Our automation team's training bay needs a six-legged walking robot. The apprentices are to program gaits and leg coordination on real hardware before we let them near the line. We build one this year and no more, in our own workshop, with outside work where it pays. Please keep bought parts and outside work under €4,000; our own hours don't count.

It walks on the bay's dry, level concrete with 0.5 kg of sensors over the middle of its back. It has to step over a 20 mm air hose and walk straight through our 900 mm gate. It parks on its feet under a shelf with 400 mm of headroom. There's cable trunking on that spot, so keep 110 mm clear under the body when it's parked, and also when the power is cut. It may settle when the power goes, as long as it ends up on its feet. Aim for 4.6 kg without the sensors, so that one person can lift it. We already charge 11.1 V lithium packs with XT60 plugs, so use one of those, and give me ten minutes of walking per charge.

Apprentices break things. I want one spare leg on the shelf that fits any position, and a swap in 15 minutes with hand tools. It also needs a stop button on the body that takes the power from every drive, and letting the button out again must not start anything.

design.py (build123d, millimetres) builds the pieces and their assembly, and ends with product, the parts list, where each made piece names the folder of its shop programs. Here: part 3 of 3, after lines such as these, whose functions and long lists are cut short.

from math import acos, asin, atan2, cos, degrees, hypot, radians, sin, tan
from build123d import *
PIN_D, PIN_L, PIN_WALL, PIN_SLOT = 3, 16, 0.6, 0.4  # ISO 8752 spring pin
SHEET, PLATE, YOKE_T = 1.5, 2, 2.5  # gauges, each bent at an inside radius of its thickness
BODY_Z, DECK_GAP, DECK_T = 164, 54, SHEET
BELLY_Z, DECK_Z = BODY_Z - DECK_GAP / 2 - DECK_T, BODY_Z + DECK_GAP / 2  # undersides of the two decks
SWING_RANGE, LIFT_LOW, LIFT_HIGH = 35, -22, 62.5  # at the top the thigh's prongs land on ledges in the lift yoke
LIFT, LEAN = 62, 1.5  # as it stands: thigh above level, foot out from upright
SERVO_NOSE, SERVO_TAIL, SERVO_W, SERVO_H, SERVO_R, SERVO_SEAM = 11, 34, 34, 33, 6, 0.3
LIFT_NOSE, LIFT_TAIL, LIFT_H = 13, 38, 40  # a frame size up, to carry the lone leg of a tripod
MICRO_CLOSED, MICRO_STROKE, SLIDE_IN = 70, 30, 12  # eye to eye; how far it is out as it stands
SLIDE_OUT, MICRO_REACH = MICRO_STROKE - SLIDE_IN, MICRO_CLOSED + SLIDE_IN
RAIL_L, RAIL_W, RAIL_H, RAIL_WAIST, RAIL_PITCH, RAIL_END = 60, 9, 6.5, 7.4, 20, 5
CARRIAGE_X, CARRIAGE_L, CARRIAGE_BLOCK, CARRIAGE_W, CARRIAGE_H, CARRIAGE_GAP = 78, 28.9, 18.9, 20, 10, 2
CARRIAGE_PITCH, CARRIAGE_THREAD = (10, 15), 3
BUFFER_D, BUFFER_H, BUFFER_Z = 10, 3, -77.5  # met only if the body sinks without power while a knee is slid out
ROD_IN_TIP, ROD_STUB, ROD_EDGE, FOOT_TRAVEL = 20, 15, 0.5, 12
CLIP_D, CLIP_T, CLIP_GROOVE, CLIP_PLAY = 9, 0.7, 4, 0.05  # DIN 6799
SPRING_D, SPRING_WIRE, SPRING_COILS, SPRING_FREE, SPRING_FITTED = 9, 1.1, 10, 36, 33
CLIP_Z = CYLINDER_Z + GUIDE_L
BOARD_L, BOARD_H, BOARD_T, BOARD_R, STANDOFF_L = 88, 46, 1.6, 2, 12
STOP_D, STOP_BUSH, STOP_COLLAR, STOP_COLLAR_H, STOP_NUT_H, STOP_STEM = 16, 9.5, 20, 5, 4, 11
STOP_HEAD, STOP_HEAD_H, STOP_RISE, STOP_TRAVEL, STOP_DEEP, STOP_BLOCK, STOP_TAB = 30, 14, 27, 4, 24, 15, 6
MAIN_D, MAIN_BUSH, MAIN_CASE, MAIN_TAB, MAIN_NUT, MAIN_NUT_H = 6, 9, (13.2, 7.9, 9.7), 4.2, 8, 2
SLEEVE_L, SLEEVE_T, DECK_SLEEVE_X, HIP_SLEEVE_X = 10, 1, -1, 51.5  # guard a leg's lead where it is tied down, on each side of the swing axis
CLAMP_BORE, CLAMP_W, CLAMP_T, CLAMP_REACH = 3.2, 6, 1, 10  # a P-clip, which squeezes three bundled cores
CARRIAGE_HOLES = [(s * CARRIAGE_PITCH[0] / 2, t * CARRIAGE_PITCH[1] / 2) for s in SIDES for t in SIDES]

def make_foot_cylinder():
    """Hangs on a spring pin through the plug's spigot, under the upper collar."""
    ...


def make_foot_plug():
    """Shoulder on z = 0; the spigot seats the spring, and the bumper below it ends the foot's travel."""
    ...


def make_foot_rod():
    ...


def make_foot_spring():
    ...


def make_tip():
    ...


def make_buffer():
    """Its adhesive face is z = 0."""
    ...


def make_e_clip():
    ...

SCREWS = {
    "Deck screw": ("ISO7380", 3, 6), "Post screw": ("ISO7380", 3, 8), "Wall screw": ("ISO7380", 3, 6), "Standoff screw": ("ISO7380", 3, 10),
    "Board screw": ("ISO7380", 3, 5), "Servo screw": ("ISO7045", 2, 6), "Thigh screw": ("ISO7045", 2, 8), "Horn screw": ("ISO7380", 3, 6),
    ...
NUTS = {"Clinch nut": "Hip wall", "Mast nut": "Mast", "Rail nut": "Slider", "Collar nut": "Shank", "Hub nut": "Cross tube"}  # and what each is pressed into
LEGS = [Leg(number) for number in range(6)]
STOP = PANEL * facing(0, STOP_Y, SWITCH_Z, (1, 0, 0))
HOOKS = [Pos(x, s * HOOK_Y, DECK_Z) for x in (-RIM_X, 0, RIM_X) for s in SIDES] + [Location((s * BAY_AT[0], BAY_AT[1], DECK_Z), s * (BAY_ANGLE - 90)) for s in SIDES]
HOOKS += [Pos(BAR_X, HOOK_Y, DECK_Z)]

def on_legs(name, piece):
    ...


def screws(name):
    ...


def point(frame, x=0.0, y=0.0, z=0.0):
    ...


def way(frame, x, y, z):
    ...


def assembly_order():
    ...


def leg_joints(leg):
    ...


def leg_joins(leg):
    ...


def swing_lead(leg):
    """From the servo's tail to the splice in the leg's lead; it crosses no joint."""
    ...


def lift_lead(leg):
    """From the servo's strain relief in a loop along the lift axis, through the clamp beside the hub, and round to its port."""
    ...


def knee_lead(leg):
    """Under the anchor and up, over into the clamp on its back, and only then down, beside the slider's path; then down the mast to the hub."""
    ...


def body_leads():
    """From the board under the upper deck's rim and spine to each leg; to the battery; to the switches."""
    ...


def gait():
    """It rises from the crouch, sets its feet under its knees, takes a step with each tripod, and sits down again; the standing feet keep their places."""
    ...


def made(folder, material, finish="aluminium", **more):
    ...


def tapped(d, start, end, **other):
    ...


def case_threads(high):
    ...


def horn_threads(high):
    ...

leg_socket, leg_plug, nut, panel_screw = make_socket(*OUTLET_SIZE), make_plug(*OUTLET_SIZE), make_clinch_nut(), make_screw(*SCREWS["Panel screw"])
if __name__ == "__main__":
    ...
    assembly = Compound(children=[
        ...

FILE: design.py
        *on_legs("Buffer", make_buffer()),  # Buffer
        *on_legs("Foot cylinder", make_foot_cylinder()),  # Foot cylinder
        *on_legs("Foot plug", make_foot_plug()),  # Foot plug
        *on_legs("Foot spring", make_foot_spring()),  # Foot spring
        *on_legs("Foot rod", make_foot_rod()),  # Foot rod
        *on_legs("E-clip", make_e_clip()),  # E-clip
        *on_legs("Tip", make_tip()),  # Tip
        *on_legs("Clinch nut", nut),  # Clinch nut
        *on_legs("Mast nut", nut),  # Mast nut
        *on_legs("Rail nut", nut),  # Rail nut
        *on_legs("Collar nut", nut),  # Collar nut
        *on_legs("Hub nut", nut),  # Hub nut
        *screws("Deck screw"),  # Deck screw
        *screws("Wall screw"),  # Wall screw
        *screws("Standoff screw"),  # Standoff screw
        *screws("Servo screw"),  # Servo screw
        *screws("Horn screw"),  # Horn screw
        *screws("Hip bolt"),  # Hip bolt
        *screws("Yoke screw"),  # Yoke screw
        *screws("Mast screw"),  # Mast screw
        *screws("Lift yoke screw"),  # Lift yoke screw
        *screws("Tab screw"),  # Tab screw
        *screws("Hub screw"),  # Hub screw
        *screws("Clamp screw"),  # Clamp screw
        *screws("Anchor screw"),  # Anchor screw
        *screws("Box screw"),  # Box screw
        *screws("Carriage screw"),  # Carriage screw
        *screws("Rail screw"),  # Rail screw
        *screws("Pivot screw"),  # Pivot screw
        *screws("Thigh screw"),  # Thigh screw
        *screws("Axle screw"),  # Axle screw
        *screws("Spacer screw"),  # Spacer screw
        *screws("Knee screw"),  # Knee screw
        *screws("Collar screw"),  # Collar screw
        *screws("Collar cap screw"),  # Collar cap screw
        *screws("Plug screw"),  # Plug screw
    ])

    SHEET_ALLOY, TUBE_ALLOY, BAR_ALLOY, ROD_ALLOY, ACETAL = "aluminium 5052-H32", "aluminium 6063-T6", "aluminium 6061-T6", "aluminium 7075-T6", "acetal (POM)"
    SERVO = "robot bus servo 45 x 34 x 33, steel gears, drive and idler horn, 11.1 V, 4.1 N m, 0.17 s/60 deg, 2.8 A stall"
    LIFT_SERVO = "robot bus servo 51 x 34 x 40, steel gears, drive and idler horn, fixed lead in a moulded strain relief, 11.1 V, 7.6 N m, 0.24 s/60 deg, 4.4 A stall"
    MICRO = ("micro linear bus servo 51 x 23 x 12, stroke 30, eye at each end, self-locking lead screw, absolute position by potentiometer, "
             "fixed lead, 11.1 V, 40 N rated, 80 N at its 0.8 A current limit, 30 mm/s")
    GUIDE = f"profile rail and carriage miniature 9, standard, {RAIL_L} long, 1.86 kN"
    BEARING = "flanged ball bearing MF128ZZ 8 x 12 x 3.5"
    BUTTON = "latching mushroom stop button, 16 mm panel hole, 30 mm head, twist release, 1 NC 5 A"
    TOGGLE = "miniature toggle switch, M6 bush, on-off, 3 A"
    CABLE_CLIP = {"bought": "self-adhesive nylon cable clip 14 x 10", "material": "PA6", "finish": "black plastic", "grams": 0.3}
    CABLE_TIE = {"bought": "cable tie 2.5 x 100, nylon, 80 N", "material": "pa66", "finish": "black plastic", "grams": 0.3, "flexible": True}
    LEG_PLUG = {"bought": "Micro-Fit 3.0 latching plug, 3 poles, 8.5 A", "material": "PA6", "finish": "black plastic", "grams": 0.7}
    # Case, output, rated, peak and speed; a third of a rotary servo's stall is rated for steady load
    DRIVES = {"swing": ("Servo case", "Servo horns", 1.4, 4.1, 350), "lift": ("Lift servo case", "Lift servo horns", 2.5, 7.6, 250),
              "knee slide": ("Knee servo case", "Knee servo output", 40, 80, 30)}
    product = {
        "name": "Six-legged aluminium walker",
        "yearly": 1,
        "pieces": {
            "Lower deck": made("lower_deck", SHEET_ALLOY),
            "Upper deck": made("upper_deck", SHEET_ALLOY),
            "Post": made("post", BAR_ALLOY),
            "Hip wall": made("hip_wall", SHEET_ALLOY),
            "Switch panel": made("switch_panel", SHEET_ALLOY),
            "Hip cheek": made("hip_cheek", SHEET_ALLOY),
            "Swing yoke": made("swing_yoke", SHEET_ALLOY),
            "Lift yoke": made("lift_yoke", BAR_ALLOY),
            "Cross tube": made("cross_tube", TUBE_ALLOY),
            "Mast": made("mast", TUBE_ALLOY),
            "Hip block": made("hip_block", BAR_ALLOY),
            "Guide box": made("guide_box", TUBE_ALLOY),
            "Saddle": made("saddle", BAR_ALLOY),
            "Anchor": made("anchor", BAR_ALLOY),
            "Slider": made("slider", TUBE_ALLOY),
            "Pivot plate": made("pivot_plate", SHEET_ALLOY),
            "Pivot bush": made("pivot_bush", ACETAL, "white plastic"),
            "Thigh cheek": made("thigh_cheek", SHEET_ALLOY),
            "Thigh side": made("thigh_side", SHEET_ALLOY),
            "Link plate": made("link_plate", SHEET_ALLOY),
            "Link pin": made("link_pin", ROD_ALLOY),
            "Axle": made("axle", ROD_ALLOY),
            "Shank": made("shank", TUBE_ALLOY),
            "Knee plate": made("knee_plate", BAR_ALLOY),
            "Collar": made("collar", BAR_ALLOY),
            "Foot cylinder": made("foot_cylinder", ACETAL, "black plastic"),
            "Foot plug": made("foot_plug", BAR_ALLOY),
            "Foot spring": made("foot_spring", "spring steel", "steel"),
            "Foot rod": made("foot_rod", ROD_ALLOY),
            "Tip": made("tip", "rubber", "black rubber"),
            "Battery pad": made("battery_pad", "foam", "black rubber"),
            "Controller board": made("controller_board", "FR4", "black plastic"),
            "Servo case": {"bought": SERVO, "material": "PA6-GF30", "finish": "black plastic", "grams": 57, "threads": case_threads(SERVO_H)},
            "Lift servo case": {"bought": LIFT_SERVO, "material": "aluminium", "finish": "black plastic", "grams": 96, "threads": case_threads(LIFT_H)},
            "Servo horns": {"bought": SERVO, "material": "aluminium", "finish": "aluminium", "grams": 8, "threads": horn_threads(SERVO_H)},
            "Lift servo horns": {"bought": LIFT_SERVO, "material": "aluminium", "finish": "aluminium", "grams": 9, "threads": horn_threads(LIFT_H)},
            "Knee servo case": {"bought": MICRO, "material": "PA6-GF30", "finish": "black plastic", "grams": 30},
            "Knee servo output": {"bought": MICRO, "material": "aluminium", "finish": "aluminium", "grams": 4},
            "Rail": {"bought": GUIDE, "material": "bearing steel", "finish": "ground steel", "grams": 23},
            "Carriage": {"bought": GUIDE, "material": "bearing steel", "finish": "ground steel", "grams": 16,
                         "threads": [tapped(3, (x, y, CARRIAGE_H), (x, y, CARRIAGE_H - CARRIAGE_THREAD)) for x, y in CARRIAGE_HOLES]},
            "Spring pin": {"bought": f"slotted spring pin ISO 8752 {PIN_D} x {PIN_L}, heavy duty", "material": "spring steel", "finish": "steel", "grams": 0.5, "flexible": True},
            "Buffer": {"bought": f"FOOT {BUFFER_D}x{BUFFER_H}", "material": "rubber", "finish": "clear"},
            "Stop body": {"bought": BUTTON, "material": "PA6", "finish": "yellow plastic", "grams": 8,
                          "threads": [tapped(STOP_D, (0, 0, -STOP_BUSH), (0, 0, -0.5), male=True, pitch=1)]},
            "Stop head": {"bought": BUTTON, "material": "PA6", "finish": "red plastic", "grams": 6},
            "Stop nut": {"bought": f"panel ring nut M{STOP_D} x 1", "material": "PA6", "finish": "grey plastic", "grams": 0.5,
                         "threads": [tapped(STOP_D, (0, 0, -PLATE - STOP_NUT_H), (0, 0, -PLATE), pitch=1)]},
            "Main switch body": {"bought": TOGGLE, "material": "brass", "finish": "nickel plated", "grams": 3,
                                 "threads": [tapped(MAIN_D, (0, 0, 0.5), (0, 0, MAIN_BUSH), male=True, pitch=0.75)]},
            "Main switch lever": {"bought": TOGGLE, "material": "brass", "finish": "chrome", "grams": 0.5},
            "Main switch nut": {"bought": f"panel nut M{MAIN_D} x 0.75", "material": "brass", "finish": "nickel plated", "grams": 0.4,
                                "threads": [tapped(MAIN_D, (0, 0, PLATE), (0, 0, PLATE + MAIN_NUT_H), pitch=0.75)]},
            "Bearing outer ring": {"bought": BEARING, "material": "steel", "finish": "steel", "grams": 0.8},
            "Bearing inner ring": {"bought": BEARING, "material": "steel", "finish": "steel", "grams": 0.4},
            "Axle washer": {"bought": "ISO7089 M3", "finish": "stainless steel"},
            "Battery": {"bought": "lithium polymer battery 3S 11.1 V 2000 mAh 30C, with protection board and thermistor", "finish": "black plastic", "grams": 165},
            "Strap": {"bought": "hook-and-loop strap 8 x 180", "material": "fabric", "finish": "black plastic", "grams": 1},
            "Lead clip": CABLE_CLIP,
            "Mast clip": CABLE_CLIP,
            "Lead clamp": {"bought": f"nylon P-clip cable clamp {CLAMP_BORE}, {CLAMP_W} wide, for M3", "material": "PA6", "finish": "black plastic", "grams": 0.2},
            "Lead sleeve": {"bought": f"silicone cable sleeve, bore 4, wall {SLEEVE_T}, {SLEEVE_L} long", "material": "silicone", "finish": "black rubber", "grams": 0.2},
            "Splice": {"bought": "crimped Y splice, 3 poles, 10 A, in heat-shrink sleeve", "material": "TPE", "finish": "black rubber", "grams": 0.6},
            "Deck tie": CABLE_TIE,
            "Hip tie": CABLE_TIE,
            "Hub": {"bought": "servo bus hub, three Micro-Fit 3.0 ports of 3 poles, 8.5 A, two M3 ears", "material": "PA6", "finish": "black plastic", "grams": 4.5},
            "Hub plug": LEG_PLUG,
            "Standoff": {"bought": "hexagon standoff M3 x 12, female-female, 5.5 across flats, brass", "material": "brass", "finish": "brass", "grams": 2.11,
                         "threads": [tapped(3, (0, 0, z), (0, 0, STANDOFF_L / 2)) for z in (0, STANDOFF_L)]},
            "Servo plug": {"bought": "servo lead plug, 3 poles, keyed, 3 A", "material": "PA6", "finish": "black plastic", "grams": 0.3},
            "Leg socket": {"bought": "Micro-Fit 3.0 board socket, 3 poles, 8.5 A", "material": "PA6", "finish": "black plastic", "grams": 0.8},
            "Leg plug": LEG_PLUG,
            "Switch socket": {"bought": "JST PH board socket, 4 poles, 2 A", "material": "PA6", "finish": "black plastic", "grams": 0.3},
            "Switch plug": {"bought": "JST PH plug, 4 poles, 2 A", "material": "PA6", "finish": "black plastic", "grams": 0.3},
            "Battery socket": {"bought": "XT60 board socket, 60 A", "material": "PA6", "finish": "black plastic", "grams": 3.5},
            "Battery plug": {"bought": "XT60 plug, 60 A", "material": "PA6", "finish": "black plastic", "grams": 3.5},
            "E-clip": {"bought": f"DIN6799 {CLIP_GROOVE}"},
            **{name: {"bought": "CLINCH M3"} for name in (*NUTS, "Panel nut")},
            **{name: {"bought": f"{standard} M{d}x{length}", "finish": "stainless steel"} for name, (standard, d, length) in SCREWS.items()},
        },
        "bodies": {"body": ["Lower deck-1"], "stop button": ["Stop head-1"], **{
            leg.named(body): [leg.copy(name, k) for name, spots in leg.places.items() for k, (on, _) in enumerate(spots) if on == body]
            for leg in LEGS for body in ("hip", "slider", "thigh", "link", "shank", "foot")}},
        # Plugs are pushed in and come out again ("press"), their latches undrawn; straps close by hook and loop ("tie"); pads, clips and buffers stick by their own tape
        "joins": [join for leg in LEGS for join in leg_joins(leg)]
        + [[f"Leg socket-{k}", "Controller board-1", "solder"] for k in range(1, 7)] + [[f"Leg plug-{k}", f"Leg socket-{k}", "press"] for k in range(1, 7)]
        + [join for name in ("Battery", "Switch") for join in ([f"{name} socket-1", "Controller board-1", "solder"], [f"{name} plug-1", f"{name} socket-1", "press"])]
        + [[f"Battery pad-{k}", "Lower deck-1", "glue"] for k in (1, 2)] + [[f"Panel nut-{k}", "Switch panel-1", "press"] for k in (1, 2)]
        + [[f"Lead clip-{k + 1}", "Upper deck-1", "glue"] for k in range(len(HOOKS))]
        + [[f"Strap-{k}", held, "tie"] for k in (1, 2) for held in ("Battery-1", "Lower deck-1")],
        "joints": [joint for leg in LEGS for joint in leg_joints(leg)]
        + [{"name": "stop", "type": "slide", "on": "body", "moves": "stop button", "at": point(STOP), "axis": way(STOP, 0, 0, -1), "range": [0, STOP_TRAVEL],
            "holds_by": ["Stop head-1", "Stop body-1"]}],
        "loops": [{"between": [leg.named("link"), leg.named("slider")], "at": point(leg.slider), "axis": way(leg.hip, 0, 1, 0)} for leg in LEGS],
        "stops": [{"joint": leg.named(joint), "at": at, "between": [leg.copies(a)[-1], leg.copy(b)]} for leg in LEGS for joint, at, a, b in (
            ("lift", LIFT_HIGH - LIFT, "Thigh side", "Lift yoke"),
            ("knee slide", -SLIDE_IN, "Knee servo output", "Knee servo case"), ("knee slide", SLIDE_OUT, "Knee servo output", "Knee servo case"),
            ("foot", 0, "E-clip", "Foot cylinder"), ("foot", FOOT_TRAVEL, "Foot rod", "Foot plug"))]
        + [{"joint": "stop", "at": at, "between": ["Stop head-1", "Stop body-1"]} for at in (0, STOP_TRAVEL)],
        "springs": [{"copy": leg.copy("Foot spring"), "from": [leg.named("foot"), point(leg.shank, z=CLIP_Z + CLIP_T)],
                     "to": [leg.named("shank"), point(leg.shank, z=CLIP_Z + CLIP_T + SPRING_FITTED)]} for leg in LEGS],
        # On a tripod with the payload the lone middle leg bears 28 N, which is 2.47 N m at its lift servo; no knee sees more than 15 N on a level floor.
        "drives": [{"joint": leg.named(joint), "by": [leg.copy(case), leg.copy(output)], "rated": rated, "peak": peak, "speed": speed}
                   for leg in LEGS for joint, (case, output, rated, peak, speed) in DRIVES.items()],
        "tools": [{"on": "Upper deck-1", "at": [0, 0, DECK_Z + DECK_T], "payload_kg": 0.5}],
        "balances": True,
        # Battery rail: 3S pack, 11.1 V, 60 A; two 14 AWG leads to the XT60 inlet J1, then the 50 A main fuse F1.
        # Servo rail: 11.1 V, 48 A at stall, switched leg by leg by Q1 to Q6. Their gates are pulled on through Q7 and the stop button's contact
        # in series, so the button cuts all 18 drives by itself. It also clears the flip-flop U3, which holds Q7 on: the rail stays off when the button
        # is released, until the controller clocks U3 on a new start command. The controller reads the button, and can clear U3 too.
        # Leg branches: outlets J2 to J7, each behind a 10 A fuse, 8 A at stall, on a flat lead of three 20 AWG silicone cores (plus, minus, bus) to the leg's hub.
        # The swing servo (2.8 A, 3 A plug) is spliced into that lead behind the wall; the lift servo (4.4 A) and knee servo (0.8 A) have 8.5 A plugs at the hub.
        # Each lead is gripped on both sides of the joint that it crosses, and its cores are slit apart there; none hangs below the belly.
        # All leads are finished on the bench and lie outside the tubes; one plug and one tie free a leg.
        # Logic rail: 3.3 V, 0.5 A from the step-down converter U1, which the main switch enables; it feeds the radio controller U2.
        # Servo bus: one half-duplex line at 5 V and 115,200 baud. R18 and D4 pull it up from the servo rail, and Q9 shifts it to the controller's 3.3 V.
        # The stop button and the main switch each have a flat two-core lead to J9.
        # Each servo has its own driver and absolute position sensor. There are no brakes and no fan; a divider measures the pack.
        # Without power the knees lock themselves and the body sinks until the thighs lie on the yokes' ledges, or, with a knee slid out, on its buffer.
        "cables": body_leads() + [cable(leg) for leg in LEGS for cable in (swing_lead, lift_lead, knee_lead)],
        "order": assembly_order(),
        "show": gait(),
        "spec": {"grams": 4600, "volts": 11.1},
    }
